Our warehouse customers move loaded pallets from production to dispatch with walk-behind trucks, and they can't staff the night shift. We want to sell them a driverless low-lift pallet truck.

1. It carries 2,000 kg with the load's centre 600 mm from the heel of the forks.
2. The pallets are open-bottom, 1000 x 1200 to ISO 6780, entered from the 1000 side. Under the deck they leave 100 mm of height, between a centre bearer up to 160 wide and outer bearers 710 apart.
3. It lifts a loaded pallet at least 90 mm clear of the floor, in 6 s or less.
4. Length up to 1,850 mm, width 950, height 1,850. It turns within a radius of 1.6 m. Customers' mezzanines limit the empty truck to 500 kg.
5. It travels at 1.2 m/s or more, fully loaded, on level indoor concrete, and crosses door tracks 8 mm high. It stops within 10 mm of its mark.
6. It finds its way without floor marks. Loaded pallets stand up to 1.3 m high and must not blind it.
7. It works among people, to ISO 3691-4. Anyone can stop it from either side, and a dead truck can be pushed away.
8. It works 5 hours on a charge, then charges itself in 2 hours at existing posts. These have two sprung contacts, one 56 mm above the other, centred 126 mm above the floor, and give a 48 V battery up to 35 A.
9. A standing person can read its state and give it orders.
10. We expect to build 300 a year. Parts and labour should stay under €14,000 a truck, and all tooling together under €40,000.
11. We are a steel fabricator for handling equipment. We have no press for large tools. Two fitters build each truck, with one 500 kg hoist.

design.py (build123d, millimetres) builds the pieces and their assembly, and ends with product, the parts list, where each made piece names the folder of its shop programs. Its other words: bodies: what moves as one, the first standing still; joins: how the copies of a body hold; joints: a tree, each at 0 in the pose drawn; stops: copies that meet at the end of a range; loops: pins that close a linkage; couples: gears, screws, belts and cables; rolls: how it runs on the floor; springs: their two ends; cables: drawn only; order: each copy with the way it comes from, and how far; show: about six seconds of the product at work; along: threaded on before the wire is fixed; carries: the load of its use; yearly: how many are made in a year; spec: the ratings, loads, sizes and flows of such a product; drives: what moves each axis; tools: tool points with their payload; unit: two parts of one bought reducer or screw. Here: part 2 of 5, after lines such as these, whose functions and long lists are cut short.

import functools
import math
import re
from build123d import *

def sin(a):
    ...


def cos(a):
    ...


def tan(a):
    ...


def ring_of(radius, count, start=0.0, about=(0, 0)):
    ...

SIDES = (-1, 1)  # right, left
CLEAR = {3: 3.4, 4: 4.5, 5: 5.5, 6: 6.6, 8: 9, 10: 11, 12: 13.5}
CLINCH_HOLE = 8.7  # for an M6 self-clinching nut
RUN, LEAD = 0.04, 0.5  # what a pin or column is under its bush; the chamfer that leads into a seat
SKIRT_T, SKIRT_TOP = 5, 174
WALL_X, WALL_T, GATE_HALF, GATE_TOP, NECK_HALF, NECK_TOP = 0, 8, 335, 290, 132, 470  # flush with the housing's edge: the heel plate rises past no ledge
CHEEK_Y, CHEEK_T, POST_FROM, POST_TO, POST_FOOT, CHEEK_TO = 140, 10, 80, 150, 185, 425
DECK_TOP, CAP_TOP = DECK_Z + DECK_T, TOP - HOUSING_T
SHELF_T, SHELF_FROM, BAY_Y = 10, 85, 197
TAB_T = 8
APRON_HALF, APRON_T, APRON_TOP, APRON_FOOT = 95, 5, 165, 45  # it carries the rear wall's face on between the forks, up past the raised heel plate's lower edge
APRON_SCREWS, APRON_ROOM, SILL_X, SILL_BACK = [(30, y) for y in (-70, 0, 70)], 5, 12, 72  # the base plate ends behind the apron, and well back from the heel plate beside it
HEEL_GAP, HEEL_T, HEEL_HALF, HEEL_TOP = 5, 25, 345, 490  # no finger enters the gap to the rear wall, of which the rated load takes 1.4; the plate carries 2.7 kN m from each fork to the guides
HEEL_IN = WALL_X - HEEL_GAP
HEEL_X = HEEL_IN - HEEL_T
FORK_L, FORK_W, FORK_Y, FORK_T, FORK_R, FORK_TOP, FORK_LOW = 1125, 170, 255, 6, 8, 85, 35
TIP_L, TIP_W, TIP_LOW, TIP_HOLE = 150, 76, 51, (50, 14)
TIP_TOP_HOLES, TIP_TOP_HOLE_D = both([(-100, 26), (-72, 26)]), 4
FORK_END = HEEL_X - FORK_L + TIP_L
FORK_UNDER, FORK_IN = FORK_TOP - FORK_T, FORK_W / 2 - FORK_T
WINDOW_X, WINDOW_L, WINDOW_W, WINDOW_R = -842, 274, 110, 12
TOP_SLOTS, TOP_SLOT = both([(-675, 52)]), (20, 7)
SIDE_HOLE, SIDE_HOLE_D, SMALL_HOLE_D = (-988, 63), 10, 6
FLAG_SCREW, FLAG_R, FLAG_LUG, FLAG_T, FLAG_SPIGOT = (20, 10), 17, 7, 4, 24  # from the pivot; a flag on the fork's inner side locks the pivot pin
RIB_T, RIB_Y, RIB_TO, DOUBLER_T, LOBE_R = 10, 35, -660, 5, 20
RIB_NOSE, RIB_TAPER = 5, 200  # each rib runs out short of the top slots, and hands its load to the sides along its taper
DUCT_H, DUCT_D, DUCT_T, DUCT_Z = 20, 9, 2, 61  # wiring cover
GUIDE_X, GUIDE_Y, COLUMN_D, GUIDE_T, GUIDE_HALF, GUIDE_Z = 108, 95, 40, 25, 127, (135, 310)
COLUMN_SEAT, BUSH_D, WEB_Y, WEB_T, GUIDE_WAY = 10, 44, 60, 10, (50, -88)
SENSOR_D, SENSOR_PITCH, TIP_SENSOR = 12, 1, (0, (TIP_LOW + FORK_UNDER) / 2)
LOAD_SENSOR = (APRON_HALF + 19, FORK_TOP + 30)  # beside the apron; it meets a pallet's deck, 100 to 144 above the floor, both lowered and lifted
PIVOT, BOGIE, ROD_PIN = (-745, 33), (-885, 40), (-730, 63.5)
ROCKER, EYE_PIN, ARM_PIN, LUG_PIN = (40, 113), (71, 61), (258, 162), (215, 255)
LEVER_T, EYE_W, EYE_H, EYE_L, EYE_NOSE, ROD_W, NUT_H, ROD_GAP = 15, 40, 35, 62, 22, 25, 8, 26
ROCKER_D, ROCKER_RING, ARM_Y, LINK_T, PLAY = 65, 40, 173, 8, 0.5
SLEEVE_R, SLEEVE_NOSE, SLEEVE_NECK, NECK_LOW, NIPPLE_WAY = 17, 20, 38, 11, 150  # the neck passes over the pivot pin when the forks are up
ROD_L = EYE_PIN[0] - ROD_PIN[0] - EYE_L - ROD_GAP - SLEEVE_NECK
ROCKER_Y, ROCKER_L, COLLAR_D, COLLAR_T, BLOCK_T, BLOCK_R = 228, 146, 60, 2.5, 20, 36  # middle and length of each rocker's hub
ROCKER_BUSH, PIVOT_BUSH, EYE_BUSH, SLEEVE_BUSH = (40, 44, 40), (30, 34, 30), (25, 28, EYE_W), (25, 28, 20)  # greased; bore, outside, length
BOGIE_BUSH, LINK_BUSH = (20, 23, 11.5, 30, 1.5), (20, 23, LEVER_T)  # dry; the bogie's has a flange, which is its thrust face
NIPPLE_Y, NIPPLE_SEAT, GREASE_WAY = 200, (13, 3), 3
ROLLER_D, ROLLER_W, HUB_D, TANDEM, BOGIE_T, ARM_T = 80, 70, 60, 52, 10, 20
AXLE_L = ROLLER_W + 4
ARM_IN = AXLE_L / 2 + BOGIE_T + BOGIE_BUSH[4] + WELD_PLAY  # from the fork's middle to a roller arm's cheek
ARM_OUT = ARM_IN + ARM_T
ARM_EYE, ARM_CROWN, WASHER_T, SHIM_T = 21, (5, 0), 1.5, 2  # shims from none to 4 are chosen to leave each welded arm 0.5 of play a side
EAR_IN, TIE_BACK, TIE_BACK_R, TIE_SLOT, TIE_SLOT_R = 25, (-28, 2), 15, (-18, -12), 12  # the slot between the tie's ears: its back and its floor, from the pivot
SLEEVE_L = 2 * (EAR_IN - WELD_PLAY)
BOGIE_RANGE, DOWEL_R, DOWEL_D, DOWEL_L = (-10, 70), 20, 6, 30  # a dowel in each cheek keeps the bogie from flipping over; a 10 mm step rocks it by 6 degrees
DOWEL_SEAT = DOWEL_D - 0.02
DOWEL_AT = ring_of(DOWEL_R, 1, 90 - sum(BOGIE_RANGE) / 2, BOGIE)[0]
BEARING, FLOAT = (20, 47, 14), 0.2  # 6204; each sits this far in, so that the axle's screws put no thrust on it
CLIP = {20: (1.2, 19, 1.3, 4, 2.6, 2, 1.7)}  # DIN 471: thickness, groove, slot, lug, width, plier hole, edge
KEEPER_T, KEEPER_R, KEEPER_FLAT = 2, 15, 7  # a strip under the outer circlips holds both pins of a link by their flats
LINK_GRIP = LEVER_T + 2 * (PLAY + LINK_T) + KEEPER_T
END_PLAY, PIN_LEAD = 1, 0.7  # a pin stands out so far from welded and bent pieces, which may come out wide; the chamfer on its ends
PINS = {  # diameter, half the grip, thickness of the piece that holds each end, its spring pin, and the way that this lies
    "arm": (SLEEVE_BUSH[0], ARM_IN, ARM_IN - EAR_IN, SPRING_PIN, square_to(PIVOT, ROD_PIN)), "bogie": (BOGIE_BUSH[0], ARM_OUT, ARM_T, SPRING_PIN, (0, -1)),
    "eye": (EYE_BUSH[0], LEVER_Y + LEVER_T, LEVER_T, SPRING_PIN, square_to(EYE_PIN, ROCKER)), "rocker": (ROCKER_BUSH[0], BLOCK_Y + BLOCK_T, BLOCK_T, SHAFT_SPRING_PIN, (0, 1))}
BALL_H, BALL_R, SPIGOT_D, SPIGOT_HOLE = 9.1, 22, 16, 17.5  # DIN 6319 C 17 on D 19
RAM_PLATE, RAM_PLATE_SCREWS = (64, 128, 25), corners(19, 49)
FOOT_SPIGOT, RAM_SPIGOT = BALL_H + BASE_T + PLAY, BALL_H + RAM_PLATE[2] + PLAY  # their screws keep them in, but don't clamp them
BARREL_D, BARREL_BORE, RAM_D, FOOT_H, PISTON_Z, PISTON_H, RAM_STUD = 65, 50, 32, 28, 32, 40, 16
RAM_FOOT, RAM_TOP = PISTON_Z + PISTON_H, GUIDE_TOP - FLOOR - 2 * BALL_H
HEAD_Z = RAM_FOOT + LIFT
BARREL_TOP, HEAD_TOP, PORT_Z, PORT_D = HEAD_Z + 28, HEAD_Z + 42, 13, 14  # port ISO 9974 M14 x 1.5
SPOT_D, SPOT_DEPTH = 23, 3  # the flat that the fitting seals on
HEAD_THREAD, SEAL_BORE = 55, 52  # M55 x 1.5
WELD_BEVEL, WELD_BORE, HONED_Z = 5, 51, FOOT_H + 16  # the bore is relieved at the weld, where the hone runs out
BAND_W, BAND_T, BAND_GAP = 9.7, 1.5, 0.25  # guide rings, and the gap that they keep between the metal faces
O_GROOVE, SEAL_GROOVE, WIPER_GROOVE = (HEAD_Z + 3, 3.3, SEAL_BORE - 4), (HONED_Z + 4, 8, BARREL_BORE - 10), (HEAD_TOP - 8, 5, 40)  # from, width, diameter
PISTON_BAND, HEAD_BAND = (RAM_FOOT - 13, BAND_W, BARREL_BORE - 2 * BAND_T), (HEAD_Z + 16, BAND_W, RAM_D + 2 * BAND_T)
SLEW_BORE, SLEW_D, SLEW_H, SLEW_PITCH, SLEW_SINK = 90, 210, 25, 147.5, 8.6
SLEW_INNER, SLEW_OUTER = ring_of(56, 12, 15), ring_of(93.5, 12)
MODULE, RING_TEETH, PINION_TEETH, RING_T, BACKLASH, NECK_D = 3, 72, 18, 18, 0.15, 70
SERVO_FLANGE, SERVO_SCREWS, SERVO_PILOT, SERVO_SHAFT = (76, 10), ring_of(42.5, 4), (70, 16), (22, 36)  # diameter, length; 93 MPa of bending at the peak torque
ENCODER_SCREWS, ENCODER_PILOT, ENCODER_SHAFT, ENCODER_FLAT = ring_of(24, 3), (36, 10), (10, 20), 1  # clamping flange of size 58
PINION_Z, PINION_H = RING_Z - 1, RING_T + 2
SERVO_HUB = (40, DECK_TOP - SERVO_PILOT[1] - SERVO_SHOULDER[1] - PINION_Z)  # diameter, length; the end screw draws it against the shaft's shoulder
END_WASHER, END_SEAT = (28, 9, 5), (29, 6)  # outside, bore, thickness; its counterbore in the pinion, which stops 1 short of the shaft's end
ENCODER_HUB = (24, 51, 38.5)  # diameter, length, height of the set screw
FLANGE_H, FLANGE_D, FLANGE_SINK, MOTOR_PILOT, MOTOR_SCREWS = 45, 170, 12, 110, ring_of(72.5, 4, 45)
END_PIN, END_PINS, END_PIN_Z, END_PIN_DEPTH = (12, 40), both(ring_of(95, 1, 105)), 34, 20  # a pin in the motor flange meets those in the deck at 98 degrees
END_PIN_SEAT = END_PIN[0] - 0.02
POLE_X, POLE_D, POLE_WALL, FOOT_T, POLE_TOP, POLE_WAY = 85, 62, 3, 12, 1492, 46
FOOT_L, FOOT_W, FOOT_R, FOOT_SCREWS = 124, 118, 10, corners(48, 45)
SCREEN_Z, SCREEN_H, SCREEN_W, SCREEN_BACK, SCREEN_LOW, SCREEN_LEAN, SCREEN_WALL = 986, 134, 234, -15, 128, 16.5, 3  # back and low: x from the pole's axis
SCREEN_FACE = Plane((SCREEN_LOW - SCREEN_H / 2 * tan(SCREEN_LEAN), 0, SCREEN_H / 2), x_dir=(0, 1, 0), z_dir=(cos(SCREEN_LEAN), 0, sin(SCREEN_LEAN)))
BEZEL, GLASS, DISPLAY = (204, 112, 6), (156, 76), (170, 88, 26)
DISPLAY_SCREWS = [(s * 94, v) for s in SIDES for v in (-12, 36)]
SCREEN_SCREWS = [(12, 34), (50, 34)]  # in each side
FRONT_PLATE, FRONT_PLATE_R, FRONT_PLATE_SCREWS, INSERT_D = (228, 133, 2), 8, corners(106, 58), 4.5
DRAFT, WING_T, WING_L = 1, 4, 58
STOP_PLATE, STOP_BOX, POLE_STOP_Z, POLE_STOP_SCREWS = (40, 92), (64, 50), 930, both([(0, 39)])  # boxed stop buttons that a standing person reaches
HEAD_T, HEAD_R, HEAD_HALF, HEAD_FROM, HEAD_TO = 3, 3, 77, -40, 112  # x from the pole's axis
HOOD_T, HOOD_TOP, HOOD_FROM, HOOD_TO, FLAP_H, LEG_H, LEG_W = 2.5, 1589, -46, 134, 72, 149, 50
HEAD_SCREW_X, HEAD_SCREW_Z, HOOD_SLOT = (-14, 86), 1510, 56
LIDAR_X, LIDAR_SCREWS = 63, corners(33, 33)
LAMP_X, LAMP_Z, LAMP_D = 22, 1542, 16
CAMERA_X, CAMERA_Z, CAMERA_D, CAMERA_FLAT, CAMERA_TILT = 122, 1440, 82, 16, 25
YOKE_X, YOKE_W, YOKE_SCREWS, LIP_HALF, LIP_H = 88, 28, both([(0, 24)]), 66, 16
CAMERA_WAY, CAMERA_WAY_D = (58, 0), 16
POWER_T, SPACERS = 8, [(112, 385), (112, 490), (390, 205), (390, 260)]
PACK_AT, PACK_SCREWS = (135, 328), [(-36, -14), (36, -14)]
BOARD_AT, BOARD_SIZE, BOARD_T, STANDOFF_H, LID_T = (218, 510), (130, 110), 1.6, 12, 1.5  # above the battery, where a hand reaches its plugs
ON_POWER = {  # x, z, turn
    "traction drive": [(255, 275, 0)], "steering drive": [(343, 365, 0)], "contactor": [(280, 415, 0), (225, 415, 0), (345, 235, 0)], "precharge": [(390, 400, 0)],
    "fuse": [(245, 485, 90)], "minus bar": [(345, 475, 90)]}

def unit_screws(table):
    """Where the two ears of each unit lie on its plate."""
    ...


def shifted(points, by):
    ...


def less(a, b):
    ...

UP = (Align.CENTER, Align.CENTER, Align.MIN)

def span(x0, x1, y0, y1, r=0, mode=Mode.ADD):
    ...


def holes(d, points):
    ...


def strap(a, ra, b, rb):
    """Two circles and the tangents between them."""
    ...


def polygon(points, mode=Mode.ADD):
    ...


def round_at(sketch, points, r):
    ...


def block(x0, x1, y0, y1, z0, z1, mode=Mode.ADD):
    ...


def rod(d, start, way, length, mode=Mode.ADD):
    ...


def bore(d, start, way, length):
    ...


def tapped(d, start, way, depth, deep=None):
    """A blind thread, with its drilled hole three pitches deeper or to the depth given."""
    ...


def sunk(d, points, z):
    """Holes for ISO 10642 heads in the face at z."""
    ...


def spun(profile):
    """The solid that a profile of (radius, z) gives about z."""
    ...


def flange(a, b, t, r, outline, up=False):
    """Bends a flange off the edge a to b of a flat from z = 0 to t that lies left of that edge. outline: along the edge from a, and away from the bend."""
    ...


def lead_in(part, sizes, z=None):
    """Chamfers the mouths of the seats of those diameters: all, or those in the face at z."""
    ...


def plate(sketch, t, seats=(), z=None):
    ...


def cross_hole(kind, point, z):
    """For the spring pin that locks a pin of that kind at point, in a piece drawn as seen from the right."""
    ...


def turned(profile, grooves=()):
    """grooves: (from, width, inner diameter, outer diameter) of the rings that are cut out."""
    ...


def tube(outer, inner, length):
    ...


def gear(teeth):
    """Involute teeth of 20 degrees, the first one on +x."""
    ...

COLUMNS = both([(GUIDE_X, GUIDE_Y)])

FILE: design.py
def make_power_plate():
    with BuildPart() as part:
        with BuildSketch():
            span(SHELF_FROM, 404, SKIRT_TOP + 8, 509, 10)
            holes(4, unit_screws(ON_POWER))
            holes(8, shifted(PACK_SCREWS, PACK_AT))
        extrude(amount=POWER_T)
        sunk(8, SPACERS, POWER_T)
    return part.part


SPACER_L = BAY_Y - CHEEK_Y - CHEEK_T


def make_plate_spacer():
    return tube(18, 10, SPACER_L)


# ---- Fork frame
FORK_FLAT = FORK_IN - FORK_R  # half the flat between the bends
BEND_LOW = FORK_UNDER - FORK_R  # height at which the sides become flat
DUCT_WAY = (FORK_Y - FORK_W / 2 - DUCT_D / 2 + 1, DUCT_Z)


def make_fork():
    """A channel with the underside of its top at z = 0 and the heel at x = 0."""
    length, pivot = HEEL_X - FORK_END, (HEEL_X - PIVOT[0], BEND_LOW - PIVOT[1])
    side = BEND_LOW - FORK_LOW
    with BuildSketch() as cheek:  # from the heel toward the tip, and downward
        span(0, length, 0, side)
        strap(pivot, LOBE_R, (pivot[0], pivot[1] - 30), LOBE_R + 24)
        span(0, length, -80, 0, mode=Mode.SUBTRACT)
        holes(PIVOT_BUSH[0], [pivot])
        holes(SIDE_HOLE_D, [(HEEL_X - SIDE_HOLE[0], BEND_LOW - SIDE_HOLE[1])])
        holes(6, [less(pivot, FLAG_SCREW)])  # tapped in both sides, so that it suits either hand
    with BuildPart() as fork:
        with BuildSketch():
            span(-length, 0, -FORK_FLAT, FORK_FLAT)
            with Locations((WINDOW_X - HEEL_X, 0)):
                RectangleRounded(WINDOW_L, WINDOW_W, WINDOW_R, mode=Mode.SUBTRACT)
            with Locations(*shifted(TOP_SLOTS, (-HEEL_X, 0))):
                SlotOverall(*TOP_SLOT, rotation=90, mode=Mode.SUBTRACT)
        extrude(amount=FORK_T)
        flange((0, FORK_FLAT), (-length, FORK_FLAT), FORK_T, FORK_R, cheek.sketch)
        mirror(about=Plane.XZ)
    return fork.part


TIP_FLAT = TIP_W / 2 - FORK_T - FORK_R
TIP_LEAN = math.degrees(math.atan((FORK_FLAT - TIP_FLAT) / (TIP_L - 4)))
TIP_BUTT = FORK_R * tan(TIP_LEAN)  # the tip's sides reach back past their bends and butt on the fork's sides, in a V that is welded through


def make_fork_tip():
    root, end = (0, FORK_FLAT), (4 - TIP_L, TIP_FLAT)
    with BuildSketch() as cheek:
        polygon([(0, 0), (math.dist(root, end), 0), (math.dist(root, end), BEND_LOW - TIP_LOW), (-TIP_BUTT, BEND_LOW - FORK_LOW), (-TIP_BUTT, TIP_BUTT)])
        holes(SMALL_HOLE_D, [TIP_HOLE])
    with BuildPart() as tip:
        with BuildSketch():
            polygon([root, end, (end[0], -end[1]), (0, -FORK_FLAT)])
            holes(TIP_TOP_HOLE_D, TIP_TOP_HOLES)
        extrude(amount=FORK_T)
        flange(root, end, FORK_T, FORK_R, cheek.sketch)
        mirror(about=Plane.XZ)
    return tip.part


def make_tip_plate():  # closes the tip and holds its sensor
    half = TIP_FLAT + FORK_R / cos(TIP_LEAN)
    with BuildSketch() as flat:
        span(-half, half, TIP_LOW, FORK_UNDER)
        fillet(flat.vertices().group_by(Axis.Y)[-1], FORK_R + 1)
        holes(SENSOR_D, [TIP_SENSOR])
    return plate(flat, FORK_T)


def make_fork_rib():
    with BuildSketch() as flat:
        polygon([(RIB_TO, FORK_UNDER), (RIB_TO, FORK_UNDER - RIB_NOSE), (RIB_TO + RIB_TAPER, FORK_LOW), (HEEL_X, FORK_LOW), (HEEL_X, FORK_UNDER)])
    return plate(flat, RIB_T)


def make_doubler():  # thickens the fork's side at the pivot and runs on to where the ribs have their full depth
    top = BEND_LOW - PIVOT[1] - 2
    with BuildSketch() as flat:
        strap((0, 0), LOBE_R, (0, 30), LOBE_R + 24)
        span(0, RIB_TO + RIB_TAPER - PIVOT[0], FORK_LOW - PIVOT[1] + 4, top)
        span(-60, 60, top, 100, mode=Mode.SUBTRACT)
        holes(PIVOT_BUSH[0], [(0, 0)])
        holes(6, [FLAG_SCREW])
    return plate(flat, DOUBLER_T)


DUCT_L = HEEL_X - FORK_END - 4


def make_wiring_cover():
    with BuildSketch() as section:
        span(-DUCT_H / 2, DUCT_H / 2, 0, DUCT_D)
        span(DUCT_T - DUCT_H / 2, DUCT_H / 2 - DUCT_T, DUCT_T, DUCT_D, mode=Mode.SUBTRACT)
    return plate(section, DUCT_L)


def make_heel_plate():
    knees = [(s * y, z) for y, z in ((HEEL_HALF, GATE_TOP + 8), (NECK_HALF + 20, HEEL_TOP)) for s in SIDES]
    with BuildSketch() as flat:
        polygon([(-HEEL_HALF, FORK_LOW), (HEEL_HALF, FORK_LOW), knees[1], knees[3], knees[2], knees[0]])
        round_at(flat, knees, 30)
        for s in SIDES:  # the push rods pass here
            span(s * FORK_Y - EYE_W / 2 - 8, s * FORK_Y + EYE_W / 2 + 8, 0, FORK_UNDER + 2, 5, Mode.SUBTRACT)
        holes(7, [(s * DUCT_WAY[0], DUCT_WAY[1]) for s in SIDES])
        holes(SENSOR_D, [LOAD_SENSOR])
    return plate(flat, HEEL_T)


def guide_outline(rear_half):
    wide = GUIDE_X - 32
    with BuildSketch() as flat:
        span(HEEL_IN, wide, -rear_half, rear_half)
        span(wide, GUIDE_X + 32, -GUIDE_HALF, GUIDE_HALF)
        fillet(flat.vertices().group_by(Axis.X)[-1], 14)
        holes(BUSH_D, COLUMNS)
        holes(26, [GUIDE_WAY])  # for the sensors' cables
        with Locations((GUIDE_X + 50, 0)):
            SlotCenterToCenter(100, BARREL_D + 8, mode=Mode.SUBTRACT)
    return flat.sketch


APRON_SLOT = WALL_X + APRON_T + 2 * APRON_ROOM  # the fork frame comes down over the apron


def make_lower_guide():  # its two ears are welded to the heel plate, 17 MPa at the rated load
    with BuildSketch() as flat:
        add(guide_outline(GUIDE_HALF))
        span(HEEL_X, APRON_SLOT, -APRON_HALF - APRON_ROOM, APRON_HALF + APRON_ROOM, 6, Mode.SUBTRACT)
    return plate(flat, GUIDE_T, [BUSH_D], 0)


def make_upper_guide():
    with BuildSketch() as flat:
        add(guide_outline(NECK_HALF - 20))
        holes(12, shifted(RAM_PLATE_SCREWS, (GUIDE_X, 0)))
    return plate(flat, GUIDE_T, [BUSH_D], GUIDE_T)


def make_ram_plate():  # the ram pushes under it; with it off, head and piston come out upward for new seals
    with BuildSketch() as flat:
        RectangleRounded(*RAM_PLATE[:2], 6)
        holes(SPIGOT_HOLE, [(0, 0)])
        holes(CLEAR[12], RAM_PLATE_SCREWS)
    return plate(flat, RAM_PLATE[2])


def make_guide_web():
    with BuildSketch() as flat:
        span(HEEL_IN, GUIDE_X + 22, GUIDE_Z[0] + GUIDE_T, GUIDE_Z[1])
        span(HEEL_X, APRON_SLOT, 0, APRON_TOP + 2 * APRON_ROOM, 6, Mode.SUBTRACT)
    return plate(flat, WEB_T)


# ---- Linkage. Each fork has a rocker of its own: a tube that turns on a shaft between two blocks on the heel plate.
def make_rocker_hub():
    end = ROCKER_L / 2
    with BuildPart() as hub:
        add(turned([(ROCKER_BUSH[1] / 2, -end), (ROCKER_D / 2, -end), (ROCKER_D / 2, end), (ROCKER_BUSH[1] / 2, end)]))
        lead_in(hub, [ROCKER_BUSH[1]])
        bore(6, (0, 0, NIPPLE_Y - ROCKER_Y), (1, 0, 0), ROCKER_D)
    return hub.part


def rocker_plate(pin, radius, hole, belly=0):
    pin = less(pin, ROCKER)
    with BuildSketch() as flat:
        if belly:
            middle = tuple(Vector(pin).normalized() * 25)[:2]
            strap((0, 0), ROCKER_RING, middle, belly)
            strap(middle, belly, pin, radius)
        else:
            strap((0, 0), ROCKER_RING, pin, radius)
        holes(ROCKER_D + 0.2, [(0, 0)])
        holes(hole, [pin])
    return plate(flat, LEVER_T, [hole])


def make_rocker_arm():
    return rocker_plate(ARM_PIN, 23, LINK_BUSH[1], 48)


def make_rocker_lever():  # the inner one of each pair takes the spring pin
    with BuildPart() as lever:
        add(rocker_plate(EYE_PIN, 22, EYE_BUSH[0]))
        cross_hole("eye", less(EYE_PIN, ROCKER), LEVER_T / 2)
    return lever.part


def make_rocker_collar():  # a thrust washer
    return tube(COLLAR_D, ROCKER_BUSH[0] + 0.5, COLLAR_T)


BLOCK_BORE = ROCKER_BUSH[0] + 0.2


def make_bearing_block():  # each pair is welded on over a mandrel, 25 MPa in the welds, and the inner one takes the spring pin
    with BuildSketch() as flat:
        span(HEEL_IN - ROCKER[0], 0, -BLOCK_R, BLOCK_R)
        Circle(BLOCK_R)
        holes(BLOCK_BORE, [(0, 0)])
    with BuildPart() as part:
        add(plate(flat, BLOCK_T, [BLOCK_BORE], BLOCK_T))
        cross_hole("rocker", (0, 0), BLOCK_T / 2)
    return part.part


def make_link():
    with BuildSketch() as flat:
        strap((0, 0), 21, less(ARM_PIN, LUG_PIN), 21)
        holes(LINK_BUSH[0], [(0, 0), less(ARM_PIN, LUG_PIN)])
    return plate(flat, LINK_T, [LINK_BUSH[0]])


def make_link_keeper():  # its holes are flat toward +x
    ends = [(0, s * math.dist(ARM_PIN, LUG_PIN) / 2) for s in SIDES]
    with BuildSketch() as hole:
        Circle(LINK_BUSH[0] / 2 + 0.2)
        span(KEEPER_FLAT + 0.15, KEEPER_R, -KEEPER_R, KEEPER_R, mode=Mode.SUBTRACT)
    with BuildSketch() as flat:
        strap(ends[0], KEEPER_R, ends[1], KEEPER_R)
        with Locations(*ends):
            add(hole.sketch, mode=Mode.SUBTRACT)
    return plate(flat, KEEPER_T)


def make_rod_eye():
    with BuildPart() as eye:
        with BuildSketch():
            span(-EYE_L, EYE_NOSE, -EYE_H / 2, EYE_H / 2)
            holes(EYE_BUSH[1], [(0, 0)])
        extrude(amount=EYE_W)
        lead_in(eye, [EYE_BUSH[1]], EYE_W)
        tapped(16, (-EYE_L, 0, EYE_W / 2), (1, 0, 0), 30)
        bore(6, (0, 0, EYE_W / 2), (1, 0, 0), EYE_NOSE)
    return eye.part


def make_push_rod():
    with BuildPart() as bar:
        Box(ROD_W, ROD_W, ROD_L, align=UP)
        tapped(16, (0, 0, ROD_L), (0, 0, -1), 30)
    return bar.part


def make_rod_sleeve():  # the rod is welded on flush with its neck's top, 2.5 under the pin, to clear the fork; the nipple is reached through the fork's window
    top = EYE_PIN[1] + ROD_W / 2 - ROD_PIN[1]
    with BuildPart() as sleeve:
        with BuildSketch() as flat:
            strap((0, 0), SLEEVE_R, ring_of(SLEEVE_NOSE - 8, 1, NIPPLE_WAY)[0], 10)
            with Locations(*ring_of(SLEEVE_NOSE + 5, 1, NIPPLE_WAY)):
                Rectangle(10, 2 * SLEEVE_R, rotation=NIPPLE_WAY, mode=Mode.SUBTRACT)
            span(0, SLEEVE_NECK, -NECK_LOW, top)
            round_at(flat, [(math.sqrt(SLEEVE_R**2 - z**2), z) for z in (top, -NECK_LOW)], 8)
            holes(SLEEVE_BUSH[1], [(0, 0)])
        extrude(amount=SLEEVE_L, dir=(0, 0, 1))
        lead_in(sleeve, [SLEEVE_BUSH[1]])
        bore(6, (0, 0, SLEEVE_L / 2), (cos(NIPPLE_WAY), sin(NIPPLE_WAY), 0), SLEEVE_NOSE + 1)
    return sleeve.part


def make_arm_cheek():  # the right one of each pair takes the spring pin
    bogie, dowel = less(BOGIE, PIVOT), less(DOWEL_AT, PIVOT)
    with BuildSketch() as flat:
        strap((0, 0), ARM_EYE, bogie, 19)
        strap((0, 0), ARM_EYE, ARM_CROWN, ARM_EYE)
        strap(bogie, 19, dowel, 9)
        holes(SLEEVE_BUSH[0] + 2, [less(ROD_PIN, PIVOT)])  # the arm pin passes on its way in
        holes(DOWEL_SEAT, [dowel])
        holes(PIVOT_BUSH[1], [(0, 0)])
        holes(BOGIE_BUSH[0], [bogie])
    with BuildPart() as cheek:
        add(plate(flat, ARM_T, [PIVOT_BUSH[1], BOGIE_BUSH[0]]))
        cross_hole("bogie", bogie, ARM_T / 2)
    return cheek.part


def tie_outline():
    pin = less(ROD_PIN, PIVOT)
    circles = [((0, 0), ARM_EYE), (ARM_CROWN, ARM_EYE), (pin, SLEEVE_R), (TIE_BACK, TIE_BACK_R)]
    with BuildSketch() as flat:
        polygon([centre for centre, _ in circles])
        for a, b in zip(circles, circles[1:] + circles[:1]):
            strap(*a, *b)
    return flat.sketch


def make_arm_tie():  # a solid block between the cheeks, welded all round; its two ears hold the arm pin close beside the rod's sleeve
    pin, (back, floor) = less(ROD_PIN, PIVOT), TIE_SLOT
    with BuildPart() as tie:
        with BuildSketch():
            add(tie_outline())
            holes(PIVOT_BUSH[1], [(0, 0)])
            holes(SLEEVE_BUSH[0], [pin])
        extrude(amount=2 * ARM_IN, dir=(0, 0, 1))
        lead_in(tie, [SLEEVE_BUSH[0]])
        with BuildSketch(Plane.XZ.offset(-floor)):
            span(back, 80, ARM_IN - EAR_IN, ARM_IN + EAR_IN, TIE_SLOT_R)
        extrude(amount=-80, mode=Mode.SUBTRACT)
        cross_hole("arm", pin, ARM_IN + (ARM_IN + EAR_IN) / 2)
    return tie.part


def make_arm_washer():
    return tube(2 * LOBE_R, PIVOT_BUSH[0] + 0.5, WASHER_T)


def make_bogie_plate():
    axles, half = [(s * TANDEM, 0) for s in SIDES], (BOGIE_RANGE[1] - BOGIE_RANGE[0]) / 2
    apex = -DOWEL_D / 2 / sin(half)
    with BuildPart() as part:
        with BuildSketch():
            SlotCenterToCenter(2 * TANDEM, 40)
            polygon([(0, apex), *[(s * 40 * tan(half), apex + 40) for s in SIDES]], Mode.SUBTRACT)  # the dowel swings in this notch
            Circle(DOWEL_R - DOWEL_D / 2 - 1)
            holes(BOGIE_BUSH[1], [(0, 0)])
        extrude(amount=BOGIE_T)
        lead_in(part, [BOGIE_BUSH[1]])
        sunk(10, axles, BOGIE_T)
    return part.part


AXLE_R = (BEARING[0] - 0.01) / 2  # h6: the inner rings stand still, and slide on
AXLE = [(0, 0), (AXLE_R - LEAD, 0), (AXLE_R, LEAD), (AXLE_R, AXLE_L - LEAD), (AXLE_R - LEAD, AXLE_L), (0, AXLE_L)]


def make_roller_axle():
    with BuildPart() as axle:
        add(turned(AXLE))
        tapped(10, (0, 0, 0), (0, 0, 1), 18)
        tapped(10, (0, 0, AXLE_L), (0, 0, -1), 18)
    return axle.part


SEAT_R = (BEARING[1] - 0.014) / 2  # N7: the outer ring turns under the load
HUB_SEAT = [(SEAT_R + LEAD, ROLLER_W), (SEAT_R, ROLLER_W - LEAD), (SEAT_R, ROLLER_W - FLOAT - BEARING[2]), (20, ROLLER_W - FLOAT - BEARING[2])]


def make_roller_hub():  # with its tyre, a bought roller
    return turned([(HUB_D / 2, 0), (HUB_D / 2, ROLLER_W), *HUB_SEAT, *[(r, ROLLER_W - z) for r, z in HUB_SEAT[::-1]]])


def make_roller_tyre():
    r = ROLLER_D / 2
    return turned([(HUB_D / 2, 0), (r - 2, 0), (r, 2), (r, ROLLER_W - 2), (r - 2, ROLLER_W), (HUB_D / 2, ROLLER_W)])


def pin_profile(d, end, over=0.0):
    """About its middle; over is stock for grinding."""
    r = (d - RUN) / 2 + over
    return [(0, -end), (r - PIN_LEAD, -end), (r, PIN_LEAD - end), (r, end - PIN_LEAD), (r - PIN_LEAD, end), (0, end)]


def locked_pin(kind):
    """It goes in with its cross hole first; a screw in its other end turns it into line, and draws it out."""
    d, half, held, (lock, _), _ = PINS[kind]
    with BuildPart() as pin:
        add(turned(pin_profile(d, half + END_PLAY)))
        bore(lock, (-d, 0, held / 2 - half), (1, 0, 0), 2 * d)
        tapped(8, (0, 0, half + END_PLAY), (0, 0, -1), 10)
    return pin.part


def make_rocker_shaft():  # no weld and no torque; 135 MPa of bending
    return locked_pin("rocker")


def make_arm_pin():  # 170 MPa of bending
    return locked_pin("arm")


def make_bogie_pin():
    return locked_pin("bogie")


def make_eye_pin():
    return locked_pin("eye")


PIVOT_ENDS = (FORK_W / 2 + END_PLAY, FORK_W / 2 + FLAG_T + 3)  # from the fork's middle: the outer end, and the inner one with room for the flag's weld
RUN_OUT = 1.5  # a taper under the flag, where the grinding wheel ends


def pivot_profile(over=0.0):
    plain, spigot, end = pin_profile(PIVOT_BUSH[0], PIVOT_ENDS[0], over), FLAG_SPIGOT / 2, PIVOT_ENDS[1]
    return [*plain[:3], (plain[2][0], FORK_W / 2 - RUN_OUT), (PIVOT_BUSH[0] / 2 - LEAD, FORK_W / 2), (spigot, FORK_W / 2), (spigot, end - LEAD), (spigot - LEAD, end), (0, end)]


def make_pivot_pin():  # 110 MPa of bending; a sunk nipple in each end feeds the bush on that side, where it is slack
    way = ARM_OUT - PIVOT_BUSH[2] / 2
    with BuildPart() as pin:
        add(turned(pivot_profile()))
        for s, end in zip(SIDES, PIVOT_ENDS):
            bore(NIPPLE_SEAT[0], (0, 0, s * end), (0, 0, -s), NIPPLE_SEAT[1])
            tapped(6, (0, 0, s * (end - NIPPLE_SEAT[1])), (0, 0, -s), 8, end - NIPPLE_SEAT[1] - way + 3)
            bore(GREASE_WAY, (0, 0, s * way), (-1, 0, 0), PIVOT_BUSH[0])
    return pin.part


def make_pivot_flag():  # welded on before the pin is hardened and ground
    screw_at = (math.hypot(*FLAG_SCREW), 0)
    with BuildSketch() as flat:
        strap((0, 0), FLAG_R, screw_at, FLAG_LUG)
        holes(FLAG_SPIGOT + 0.2, [(0, 0)])
        holes(CLEAR[6], [screw_at])
    return plate(flat, FLAG_T)


_, CLIP_GROOVE, CLIP_SLOT, *_, CLIP_EDGE = CLIP[LINK_BUSH[0]]
LINK_SEAT = LINK_GRIP / 2 + 0.1
LINK_END = LINK_SEAT + CLIP_SLOT + CLIP_EDGE
LINK_GROOVES = [(z, CLIP_SLOT, CLIP_GROOVE, LINK_BUSH[0] + 2) for z in (-LINK_SEAT - CLIP_SLOT, LINK_SEAT)]  # DIN 471
LINK_FLAT_Z = LINK_GRIP / 2 - KEEPER_T - PLAY


def make_link_pin():
    with BuildPart() as pin:
        add(turned(pin_profile(LINK_BUSH[0], LINK_END), LINK_GROOVES))
        block(KEEPER_FLAT, KEEPER_R, -KEEPER_R, KEEPER_R, LINK_FLAT_Z, LINK_END, Mode.SUBTRACT)
    return pin.part


# ---- Lift cylinder, single-acting
FOOT = [(0, -FOOT_SPIGOT), (SPIGOT_D / 2 - 1, -FOOT_SPIGOT), (SPIGOT_D / 2, 1 - FOOT_SPIGOT), (SPIGOT_D / 2, 0), (BARREL_D / 2 - 1, 0), (BARREL_D / 2, 1), (BARREL_D / 2, FOOT_H),
        (WELD_BORE / 2 - 0.1, FOOT_H), (WELD_BORE / 2 - 0.1, PISTON_Z - 0.5), (WELD_BORE / 2 - 0.6, PISTON_Z), (0, PISTON_Z)]
OIL_WAY, OIL_WAY_D, PORT_X = (14, 0, PISTON_Z), 5, BARREL_D / 2 - SPOT_DEPTH
THREAD_Z = BARREL_TOP - 13
RELIEF = (THREAD_Z - 3, 3, BARREL_BORE, HEAD_THREAD + 0.4)


def make_cylinder_foot():
    with BuildPart() as foot:
        add(turned(FOOT))
        tapped(8, (0, 0, -FOOT_SPIGOT), (0, 0, 1), 17)
        bore(SPOT_D, (PORT_X, 0, PORT_Z), (1, 0, 0), SPOT_DEPTH + 1)
        tapped(PORT_D, (PORT_X, 0, PORT_Z), (-1, 0, 0), 12)
        bore(OIL_WAY_D, OIL_WAY, (0, 0, -1), PISTON_Z - PORT_Z)
    return foot.part


BARREL_MOUTH = [(HEAD_THREAD / 2 - 0.8, BARREL_TOP), (HEAD_THREAD / 2 - 0.8, RELIEF[0]), (SEAL_BORE / 2, RELIEF[0] - 2), (SEAL_BORE / 2, HEAD_Z), (BARREL_BORE / 2, HEAD_Z - 3)]
BARREL_FOOT = [(WELD_BORE / 2, FOOT_H), (WELD_BORE / 2, HONED_Z), (BARREL_BORE / 2, HONED_Z + 1.5)]
BARREL_BEVEL = [(BARREL_D / 2 - WELD_BEVEL, FOOT_H), (BARREL_D / 2, FOOT_H + WELD_BEVEL)]


def make_cylinder_barrel():
    with BuildPart() as barrel:
        add(turned([*BARREL_FOOT[::-1], *BARREL_BEVEL, (BARREL_D / 2, BARREL_TOP), *BARREL_MOUTH], [RELIEF, (THREAD_Z, BARREL_TOP - THREAD_Z, BARREL_BORE, HEAD_THREAD)]))
        bore(2.5, (-BARREL_D / 2, 0, HEAD_Z - 1.5), (1, 0, 0), 12)  # the room above the piston breathes here
    return barrel.part


HEAD_BORE = RAM_D + 2 * BAND_GAP
HEAD_SPIGOT = [(SEAL_BORE / 2 - 1, HEAD_Z), (SEAL_BORE / 2 - 0.05, HEAD_Z + 1.5), (SEAL_BORE / 2 - 0.05, THREAD_Z), (HEAD_THREAD / 2, THREAD_Z + 1.5), (HEAD_THREAD / 2, BARREL_TOP), (BARREL_D / 2, BARREL_TOP)]
HEAD_RELIEF = (BARREL_TOP - 3, 3, HEAD_THREAD - 2.4, HEAD_THREAD + 1)


def make_cylinder_head():
    grooves = [(*O_GROOVE, SEAL_BORE + 1), HEAD_RELIEF, *[(z, width, RAM_D, d) for z, width, d in (WIPER_GROOVE, HEAD_BAND)]]
    with BuildPart() as head:
        add(turned([(HEAD_BORE / 2, HEAD_Z), *HEAD_SPIGOT, (BARREL_D / 2, HEAD_TOP - 1), (BARREL_D / 2 - 1, HEAD_TOP), (HEAD_BORE / 2, HEAD_TOP)], grooves))
        for s in SIDES:  # for a pin spanner
            bore(4, (0, s * 25, HEAD_TOP), (0, 0, -1), 6)
    return head.part


PISTON_R = BARREL_BORE / 2 - BAND_GAP
PISTON = [(0, PISTON_Z), (11, PISTON_Z), (11, HONED_Z - 1), (PISTON_R - 1, HONED_Z - 1), (PISTON_R, HONED_Z + 1), (PISTON_R, RAM_FOOT - 1), (PISTON_R - 1, RAM_FOOT), (0, RAM_FOOT)]
RAM_RELIEF = (RAM_FOOT - 3, 3, 13, 17)


def make_piston():
    with BuildPart() as piston:
        add(turned(PISTON, [(*SEAL_GROOVE, BARREL_BORE), (*PISTON_BAND, BARREL_BORE)]))
        tapped(16, (0, 0, RAM_FOOT), (0, 0, -1), RAM_STUD + 3)
    return piston.part

def ram_profile(over=0.0):
    r, tip, end = RAM_D / 2, RAM_FOOT - RAM_STUD, RAM_TOP + RAM_SPIGOT
    return [(0, tip), (6.5, tip), (8, tip + 1.5), (8, RAM_FOOT), (r + over, RAM_FOOT), (r + over, RAM_TOP - 4 - over * 4 / 1.5), (r - 1.5, RAM_TOP),
            (SPIGOT_D / 2, RAM_TOP), (SPIGOT_D / 2, end - 1), (SPIGOT_D / 2 - 1, end), (0, end)]


def make_piston_rod():
    with BuildPart() as ram:
        add(turned(ram_profile(), [RAM_RELIEF]))
        tapped(8, (0, 0, RAM_TOP + RAM_SPIGOT), (0, 0, -1), 17)
    return ram.part


# ---- Steering
RING_TIP, PINION_TIP = MODULE * (RING_TEETH + 2) / 2, MODULE * (PINION_TEETH + 2) / 2
RING_TOP = [(NECK_D / 2, RING_T + 7), (SLEW_BORE / 2 - 0.52, RING_T + 7), (SLEW_BORE / 2 - 0.02, RING_T + 6.5), (SLEW_BORE / 2 - 0.02, RING_T + 2), (68, RING_T + 2), (68, RING_T), (RING_TIP, RING_T)]


def make_steering_gear():
    with BuildPart() as ring:
        extrude(gear(RING_TEETH), RING_T, dir=(0, 0, 1))
        add(turned([(NECK_D / 2, RING_T), *RING_TOP[:-1]]))
        bore(NECK_D, (0, 0, 0), (0, 0, 1), RING_T)
        lead_in(ring, [NECK_D])
        for x, y in SLEW_INNER:
            bore(CLEAR[8], (x, y, 0), (0, 0, 1), RING_T + 2)
    return ring.part


KEY_W, KEYWAY = 6, SERVO_SHAFT[0] / 2 + 2.8  # DIN 6885


def pinion(shaft, d, length):
    with BuildPart() as part:
        extrude(gear(PINION_TEETH), PINION_H, dir=(0, 0, 1))
        Cylinder(d / 2, length, align=UP)
        bore(shaft, (0, 0, 0), (0, 0, 1), length)
    return part.part


def make_steering_pinion():
    with BuildPart() as part:
        add(pinion(SERVO_SHAFT[0], *SERVO_HUB))
        bore(END_SEAT[0], (0, 0, 0), (0, 0, 1), END_SEAT[1])
        block(0, KEYWAY, -KEY_W / 2, KEY_W / 2, 0, SERVO_HUB[1], Mode.SUBTRACT)
    return part.part


def make_pinion_washer():
    return tube(*END_WASHER)


def make_encoder_pinion():  # its set screw bears on the shaft's flat
    d, length, screw_z = ENCODER_HUB
    with BuildPart() as part:
        add(pinion(ENCODER_SHAFT[0], d, length))
        bore(6, (0, 0, screw_z), (0, 1, 0), d)
    return part.part


FLANGE_UNDER = [(SLEW_BORE / 2 - 0.52, -5), (SLEW_BORE / 2 - 0.02, -4.5), (SLEW_BORE / 2 - 0.02, 0), (68, 0), (68, FLANGE_H - 22), (FLANGE_D / 2, FLANGE_H - 22)]
FLANGE_BORE = [(MOTOR_PILOT / 2, FLANGE_H), (MOTOR_PILOT / 2, FLANGE_H - 4), (30, FLANGE_H - 4), (30, -5)]


def make_motor_flange():
    with BuildPart() as part:
        add(turned([*FLANGE_UNDER, (FLANGE_D / 2, FLANGE_H), *FLANGE_BORE]))
        with Locations(*[(x, y, FLANGE_H) for x, y in SLEW_INNER]):
            CounterBoreHole(CLEAR[8] / 2, 7.5, FLANGE_SINK)
        for x, y in MOTOR_SCREWS:
            tapped(8, (x, y, FLANGE_H), (0, 0, -1), 15)
        with Locations(Plane((FLANGE_D / 2, 0, END_PIN_Z), z_dir=(-1, 0, 0))):
            add(spun([(0, 0), (END_PIN_SEAT / 2, 0), (END_PIN_SEAT / 2, END_PIN_DEPTH), (0, END_PIN_DEPTH + END_PIN_SEAT / 2 / tan(59))]), mode=Mode.SUBTRACT)
    return part.part


# ---- Pole
POLE_FOOT = CAP_TOP + FOOT_T
SCREEN_WAY = SCREEN_Z + 44 - POLE_FOOT


def make_pole():
    with BuildPart() as pole:
        add(tube(POLE_D, POLE_D - 2 * POLE_WALL, POLE_TOP - POLE_FOOT))
        bore(20, (0, 0, SCREEN_WAY), (1, 0, 0), POLE_D)  # the screen's cable
        bore(20, (0, -POLE_D, POLE_STOP_Z - POLE_FOOT), (0, 1, 0), 2 * POLE_D)  # the stop buttons' cables
    return pole.part


def make_pole_foot():
    with BuildSketch() as flat:
        RectangleRounded(FOOT_L, FOOT_W, FOOT_R)
        holes(POLE_WAY, [(0, 0)])
        holes(CLEAR[10], FOOT_SCREWS)
    return plate(flat, FOOT_T)


def make_pole_stop_plate():  # welded along the pole's side; the cables pass straight through it into the pole
    with BuildSketch() as flat:
        RectangleRounded(*STOP_PLATE, 4)
        holes(4, POLE_STOP_SCREWS)
        holes(20, [(0, 0)])
    return plate(flat, TAB_T)


def screen_half(x):
    return SCREEN_W / 2 - (x - SCREEN_BACK) * tan(DRAFT)


WING_TURNS = [Location((0, 0, 0), (0, 0, -s * DRAFT)) for s in SIDES]  # each wing follows the draft of the housing's side
SIDE_SEATS = [turn * Plane((x, s * screen_half(0) * cos(DRAFT), z), z_dir=(0, s, 0)).location for s, turn in zip(SIDES, WING_TURNS) for x, z in SCREEN_SCREWS]
SCREEN_RIM = SCREEN_FACE.offset(-FRONT_PLATE[2])


def make_screen_wing():  # closes the housing's back beside the pole; tapped above and below, so that it suits either side
    edge, high = (screen_half(0) - SCREEN_WALL) * cos(DRAFT) - 2 * WING_T - 0.02, SCREEN_H / 2 - SCREEN_WALL - 1
    with BuildSketch() as side:
        span(0, 2 * (high - 10), 0, WING_L - WING_T)
        fillet(side.vertices().group_by(Axis.Y)[-1], 5)
        holes(4, [(high - 10 + s * (SCREEN_H / 2 - z), x - WING_T) for x, z in SCREEN_SCREWS for s in SIDES])
    with BuildPart() as wing:
        with BuildSketch():
            span(POLE_D / 2, edge, -high, high)
        extrude(amount=WING_T)
        flange((edge, 10 - high), (edge, high - 10), WING_T, WING_T, side.sketch, up=True)
    return wing.part


def screen_wedge(inset):
    with BuildPart() as wedge:
        with BuildSketch(Plane.YZ.offset(SCREEN_BACK)):
            span(inset - SCREEN_W / 2, SCREEN_W / 2 - inset, inset, SCREEN_H - inset)
        extrude(amount=SCREEN_LOW - SCREEN_BACK + 5, taper=DRAFT)
        split(bisect_by=SCREEN_RIM.offset(-inset), keep=Keep.BOTTOM)
        fillet([e for e in wedge.edges() if abs((e % 0.5).X) > 0.9], FRONT_PLATE_R - inset)
        fillet(wedge.faces().filter_by(SCREEN_FACE)[0].edges(), SCREEN_WALL + 1 - inset)
    return wedge.part


def screen_moulding():
    with BuildPart() as shell:
        add(screen_wedge(0))
        add(screen_wedge(SCREEN_WALL), mode=Mode.SUBTRACT)
        with BuildSketch():  # it straddles the pole
            strap((0, 0), POLE_D / 2 + 0.4, (-60, 0), POLE_D / 2 + 2)
        extrude(amount=SCREEN_H, mode=Mode.SUBTRACT)
        with BuildSketch(SCREEN_RIM):  # the screen and its screws pass from the front
            RectangleRounded(BEZEL[0] - 6, DISPLAY[1] + 6, 3)
        extrude(amount=2 * SCREEN_WALL, dir=(-1, 0, 0), mode=Mode.SUBTRACT)
    return shell.part


def make_screen_housing():
    with BuildPart() as housing:
        add(screen_moulding())
        for point in FRONT_PLATE_SCREWS:
            bore(INSERT_D, SCREEN_RIM.from_local_coords(point), -SCREEN_RIM.z_dir, SCREEN_WALL)
        for seat in SIDE_SEATS:
            bore(CLEAR[4], seat.position, -seat.z_axis.direction, SCREEN_WALL + 1)
    return housing.part


def make_screen_front():
    with BuildSketch() as flat:
        RectangleRounded(*FRONT_PLATE[:2], FRONT_PLATE_R)
        RectangleRounded(DISPLAY[0] + 1, DISPLAY[1] + 1, 3, mode=Mode.SUBTRACT)
        holes(CLEAR[3], DISPLAY_SCREWS + FRONT_PLATE_SCREWS)
    return plate(flat, FRONT_PLATE[2])


HEAD_FLAT = HEAD_HALF - HEAD_T - HEAD_R


def make_head_base():
    length, bend = HEAD_TO - HEAD_FROM, POLE_TOP + HEAD_T + HEAD_R
    with BuildSketch() as side:
        span(0, length, 0, HEAD_SCREW_Z + 10 - bend)
        fillet(side.vertices().group_by(Axis.Y)[-1], 5)
        holes(CLINCH_HOLE, [(x - HEAD_FROM, HEAD_SCREW_Z - bend) for x in HEAD_SCREW_X])
    with BuildSketch() as lip:
        span(0, 2 * LIP_HALF, 0, LIP_H - HEAD_T - HEAD_R)
    with BuildPart() as base:
        with BuildSketch():
            span(HEAD_FROM, HEAD_TO, -HEAD_FLAT, HEAD_FLAT)
            holes(POLE_WAY, [(0, 0)])
            holes(CAMERA_WAY_D, [CAMERA_WAY])
            holes(CLINCH_HOLE, shifted(YOKE_SCREWS, (YOKE_X, 0)))
        extrude(amount=HEAD_T)
        flange((HEAD_FROM, -HEAD_FLAT), (HEAD_TO, -HEAD_FLAT), HEAD_T, HEAD_R, side.sketch, up=True)
        mirror(about=Plane.XZ)
        flange((HEAD_TO, -LIP_HALF), (HEAD_TO, LIP_HALF), HEAD_T, HEAD_R, lip.sketch, up=True)
    return base.part


def make_head_hood():
    """It slides on its slotted legs, to set the lidar's height and level."""
    half, length, bend = HEAD_HALF - HEAD_R, HEAD_TO - HEAD_FROM, HOOD_TOP - HOOD_T - HEAD_R
    low = LEG_H - HOOD_T - HEAD_R
    with BuildSketch() as side:  # from the front backward, and downward
        span(0, length, 0, low)
        span(LEG_W, length - LEG_W, low - 48, low, mode=Mode.SUBTRACT)
        fillet([v for v in side.vertices() if v.Y > 1], 5)
        with Locations(*[(HEAD_TO - x, bend - HEAD_SCREW_Z + HOOD_SLOT / 2) for x in HEAD_SCREW_X]):
            SlotCenterToCenter(HOOD_SLOT, CLEAR[6], rotation=90, mode=Mode.SUBTRACT)
        holes(LAMP_D + 0.5, [(HEAD_TO - LAMP_X, bend - LAMP_Z)])
    with BuildSketch() as flap:
        span(0, 2 * half, 0, FLAP_H - HOOD_T - HEAD_R)
        fillet(flap.vertices().group_by(Axis.Y)[-1], 5)
    rear, front = HOOD_FROM + HOOD_T + HEAD_R - 4, HOOD_TO - HOOD_T - HEAD_R
    with BuildPart() as hood:
        with BuildSketch():
            span(rear, front, -half, half)
            holes(62, [(LIDAR_X, 0)])
            holes(CLEAR[3], shifted(LIDAR_SCREWS, (LIDAR_X, 0)))
        extrude(amount=HOOD_T)
        flange((HEAD_TO, half), (HEAD_FROM, half), HOOD_T, HEAD_R, side.sketch)
        mirror(about=Plane.XZ)
        flange((front, -half), (front, half), HOOD_T, HEAD_R, flap.sketch)
        flange((rear, half), (rear, -half), HOOD_T, HEAD_R, flap.sketch)
    return hood.part


YOKE_HALF = CAMERA_D / 2 + 2


def make_camera_yoke():  # its legs lean forward
    half, r = YOKE_HALF - HEAD_R, YOKE_W / 2
    pivot = (r + YOKE_X - CAMERA_X, POLE_TOP - HOOD_T - HEAD_R - CAMERA_Z)
    with BuildSketch() as leg:  # from the front backward, and downward
        span(0, YOKE_W, 0, r + 2)
        strap((r, r + 2), r, pivot, r)
        holes(CLEAR[5], [pivot])
    with BuildPart() as yoke:
        with BuildSketch():
            span(-r, r, -half, half)
            holes(CLEAR[6], YOKE_SCREWS)
        extrude(amount=HOOD_T)
        flange((r, half), (-r, half), HOOD_T, HEAD_R, leg.sketch)
        mirror(about=Plane.XZ)
    return yoke.part


# ---- Standard parts
CAP_HEAD = {3: (5.5, 2.5), 4: (7, 3), 5: (8.5, 4), 6: (10, 5), 8: (13, 6), 10: (16, 8), 12: (18, 10)}  # head, key
BUTTON_HEAD = {3: (5.7, 1.65, 2), 4: (7.6, 2.2, 2.5), 5: (9.5, 2.75, 3), 6: (10.5, 3.3, 4), 8: (14, 4.4, 5)}  # head, height, key


def hexagon(across, z, height, mode=Mode.ADD):
    with BuildSketch(Plane.XY.offset(z), mode=Mode.PRIVATE) as section:
        RegularPolygon(across / 2, 6, major_radius=False)
    extrude(section.sketch, height, mode=mode)


def screw(profile, key, top, deep):
    with BuildPart() as part:
        add(spun(profile))
        hexagon(key, top - deep, deep, Mode.SUBTRACT)
    return part.part


def shank(d, length):
    return [(0, -length), (0.42 * d, -length), (d / 2, 0.08 * d - length)]


@functools.cache
def make_cap_screw(d, length):  # ISO 4762
    head, key = CAP_HEAD[d]
    return screw([*shank(d, length), (d / 2, 0), (head / 2, 0), (head / 2, 0.9 * d), (head / 2 - 0.1 * d, d), (0, d)], key, d, 0.55 * d)


@functools.cache
def make_button_screw(d, length):  # ISO 7380
    head, high, key = BUTTON_HEAD[d]
    return screw([*shank(d, length), (d / 2, 0), (head / 2, 0), (head / 2, 0.15 * high), (0.38 * head, 0.65 * high), (0.22 * head, high), (0, high)], key, high, 0.6 * high)


@functools.cache
def make_sunk_screw(d, length):  # ISO 10642
    return screw([*shank(d, length), (d / 2, -0.62 * d), (1.12 * d, 0), (0, 0)], 0.6 * d, 0, 0.4 * d)


def make_set_screw(length):  # ISO 4026 M6
    return screw([*shank(6, length), (3, 0), (0, 0)], 3, 0, 3)


@functools.cache
def make_nut(d, across, height):
    with BuildPart() as nut:
        hexagon(across, 0, height)
        bore(d, (0, 0, 0), (0, 0, 1), height)
    return nut.part


WASHER = {5: (10, 5.3, 1), 6: (12, 6.4, 1.6), 8: (16, 8.4, 1.6), 10: (20, 10.5, 2), 12: (24, 13, 2.5)}  # ISO 7089: outside, bore, thickness
LARGE_WASHER, LOCK_WASHER = (24, 8.4, 2), (11.8, 6.1, 1.6)  # ISO 7093 M8, DIN 127 M6


def make_washer(d):
    return tube(*WASHER[d])


def make_clinch_nut():  # M6
    return turned([(3, -0.9), (CLINCH_HOLE / 2, -0.9), (CLINCH_HOLE / 2, 0), (5.5, 0), (5.5, 4), (3, 4)])


STUD_L = 80


def make_stud():  # class 8.8, for 37 kN; half a turn of the eye on it raises the fork's tip by 4.6
    return turned([*shank(16, STUD_L), (8, 0), (0, 0)])


def make_dowel(d, length):  # ISO 2338, ISO 8734
    r = d / 2
    return turned([(0, 0), (r - 0.3, 0), (r, 1), (r, length - 1), (r - 0.3, length), (0, length)])


def make_spring_pin(d, length):  # ISO 8752, about its middle, as its hole squeezes it
    r, end = d / 2, length / 2
    with BuildPart() as pin:
        add(turned([(0.6 * r, -end), (0.9 * r, -end), (r, 1.2 - end), (r, end - 1.2), (0.9 * r, end), (0.6 * r, end)]))
        block(0, d, -0.3, 0.3, -end, end, Mode.SUBTRACT)
    return pin.part


def make_nipple():  # DIN 3405 D1, M6
    with BuildPart() as nipple:
        hexagon(7, 0, NIPPLE_SEAT[1])
        rod(6, (0, 0, 0), (0, 0, -1), 6)
        add(spun([(0, -6), (1, -6), (1, 1), (3, 3), (0, 3)]), mode=Mode.SUBTRACT)
    return nipple.part


def make_ball_washer():  # DIN 6319 C 17, as it lies in its seat
    centre = BALL_H + 15
    on_ball = lambda r: (r, centre - math.sqrt(BALL_R**2 - r**2))
    with BuildPart() as washer:
        with BuildSketch(Plane.XZ):
            with BuildLine():
                Polyline(on_ball(15), (15, BALL_H), (8.5, BALL_H), on_ball(8.5))
                ThreePointArc(on_ball(8.5), on_ball(11), on_ball(15))
            make_face()
        revolve(axis=Axis.Z)
    return washer.part


def make_ball_seat():  # DIN 6319 D 19
    return turned([(9.5, 0), (15, 0), (15, 6.2), (13, 6.2), (9.5, 6.2 - 3.5 * tan(30))])


LUG_T, LUG_L, LUG_TUBE = 2, 20.5, 6.8


def make_cable_lug():  # 10 mm2, M6; its wire leaves along x
    with BuildPart() as lug:
        with BuildSketch():
            Circle(5.5)
            span(0, LUG_L - 9, -5.5, 5.5)
            holes(6.4, [(0, 0)])
        extrude(amount=LUG_T)
        rod(LUG_TUBE, (LUG_L, 0, LUG_TUBE / 2 + 0.1), (-1, 0, 0), 11)
    return lug.part


def make_standoff():
    with BuildPart() as part:
        hexagon(5.5, 0, STANDOFF_H)
        rod(3, (0, 0, 0), (0, 0, -1), 6)
        bore(3, (0, 0, STANDOFF_H), (0, 0, -1), 7)
    return part.part


@functools.cache
def make_circlip(d):  # DIN 471
    thick, groove, _, lug, wide, eye, _ = CLIP[d]
    inner, across = groove / 2, 0.09 * d + lug / 2
    with BuildPart() as ring:
        with BuildSketch():
            with Locations((0, 0.2 * wide)):
                Circle(inner + 0.8 * wide)
            span(-across - lug / 2, across + lug / 2, -0.6 * inner, -2 * inner)
            Circle(inner + lug, mode=Mode.INTERSECT)
            holes(groove, [(0, 0)])
            span(-0.09 * d, 0.09 * d, 0, -2 * inner, mode=Mode.SUBTRACT)
            holes(eye, [(s * across, -math.sqrt((inner + lug - eye) ** 2 - across**2)) for s in SIDES])
        extrude(amount=thick)
    return ring.part


def make_flanged_bush(inner, outer, length, flange_d, t):  # its bore has a lead-in at each end
    r, end = inner / 2, t - length
    return turned([(r + 0.4, end), (outer / 2 - 0.4, end), (outer / 2, end + 1), (outer / 2, 0), (flange_d / 2, 0), (flange_d / 2, t), (r + 1, t), (r, t - 1), (r, end + 0.4)])


def make_greased_bush(inner, outer, length, fed=False):  # one that is fed from outside has a hole
    with BuildPart() as bush_:
        add(tube(outer, inner + 0.06, length))
        if fed:
            bore(GREASE_WAY + 1, (0, 0, length / 2), (1, 0, 0), outer)
    return bush_.part


def make_guide_ring(inner):  # a split band
    with BuildPart() as ring:
        add(tube(inner + 2 * BAND_T - RUN, inner, BAND_W - 0.2))
        block(0, inner, -1, 1, 0, BAND_W, Mode.SUBTRACT)
    return ring.part


def make_bearing_inner_ring():
    return tube(28.6, BEARING[0], BEARING[2])


def make_bearing_outer_ring():
    return turned([(14.35, 0.3), (19.5, 0.3), (19.5, 0), (23.5, 0), (23.5, 14), (19.5, 14), (19.5, 13.7), (14.35, 13.7)])


def make_piston_seal():  # its lips open toward -z, the oil
    middle = (BARREL_BORE + SEAL_GROOVE[2]) / 4
    return turned([(middle + r, z) for r, z in [(0, 3.2), (-1, 0), (-1.9, 0), (-3, 1.3), (-2.5, 8), (2.5, 8), (3, 1.3), (1.9, 0), (1, 0)]])


def make_wiper():
    return turned([(16.7, 0), (20, 0), (20, 5), (15.5, 5), (15.5, 4)])


def make_o_ring():  # ISO 3601, 47 x 2.5, stretched into its groove, which squeezes it by a fifth
    with BuildPart() as ring:
        Torus((O_GROOVE[2] + SEAL_BORE) / 4, 1.25)
    return ring.part


def make_grommet(hole, t):
    r = hole / 2
    return turned([(r - 3, -2), (r, -2), (r + 0.8, -0.8), (r + 0.8, 0), (r, 0), (r, t), (r + 1.5, t), (r + 1.5, t + 1.5), (r - 3, t + 1.5)])


def make_fork_grommet():  # its mouth is flared where the cable turns into the wiring cover
    r = SIDE_HOLE_D / 2
    return turned([(3.2, 1 - FORK_T), (4.4, -FORK_T - 1), (r + 0.1, -FORK_T - 1), (r + 0.5, -FORK_T), (r, -FORK_T), (r, 0), (r + 1.5, 0), (r + 1.5, 1.5), (3.2, 1.5)])


ELBOW_OUT, ELBOW_STUD, ELBOW_END, UNION_D, UNION_L, RISER_L = 17, 11, 26, 16, 11, 300  # ends to ISO 8434-1, 10 L


def make_elbow():  # its stud points to -z and holds the hose-burst valve; its pipe end points to +x
    with BuildPart() as elbow:
        rod(PORT_D, (0, 0, 0), (0, 0, -1), ELBOW_STUD)
        hexagon(19, 0, 6)
        block(-8, 8, -8, 8, 6, ELBOW_OUT + 8)
        rod(UNION_D - 3, (8, 0, ELBOW_OUT), (1, 0, 0), ELBOW_END - 8)
        rod(UNION_D, (ELBOW_END, 0, ELBOW_OUT), (-1, 0, 0), UNION_L)
        bore(6, (0, 0, -ELBOW_STUD), (0, 0, 1), ELBOW_OUT + ELBOW_STUD + 3)
        bore(6, (0, 0, ELBOW_OUT), (1, 0, 0), ELBOW_END)
    return elbow.part


def make_riser():  # its nut is done up at the bench; the hose goes on its union, in the open above the deck
    with BuildPart() as riser:
        rod(10, (0, 0, 0), (0, 0, 1), RISER_L)
        hexagon(19, -9, 16)
        hexagon(19, RISER_L - 38, 16)
        hexagon(17, RISER_L - 20, 7)
        rod(UNION_D, (0, 0, RISER_L), (0, 0, -1), UNION_L)
        bore(UNION_D, (0, 0, 0), (0, 0, -1), 9)
        bore(7, (0, 0, 0), (0, 0, 1), RISER_L)
    return riser.part
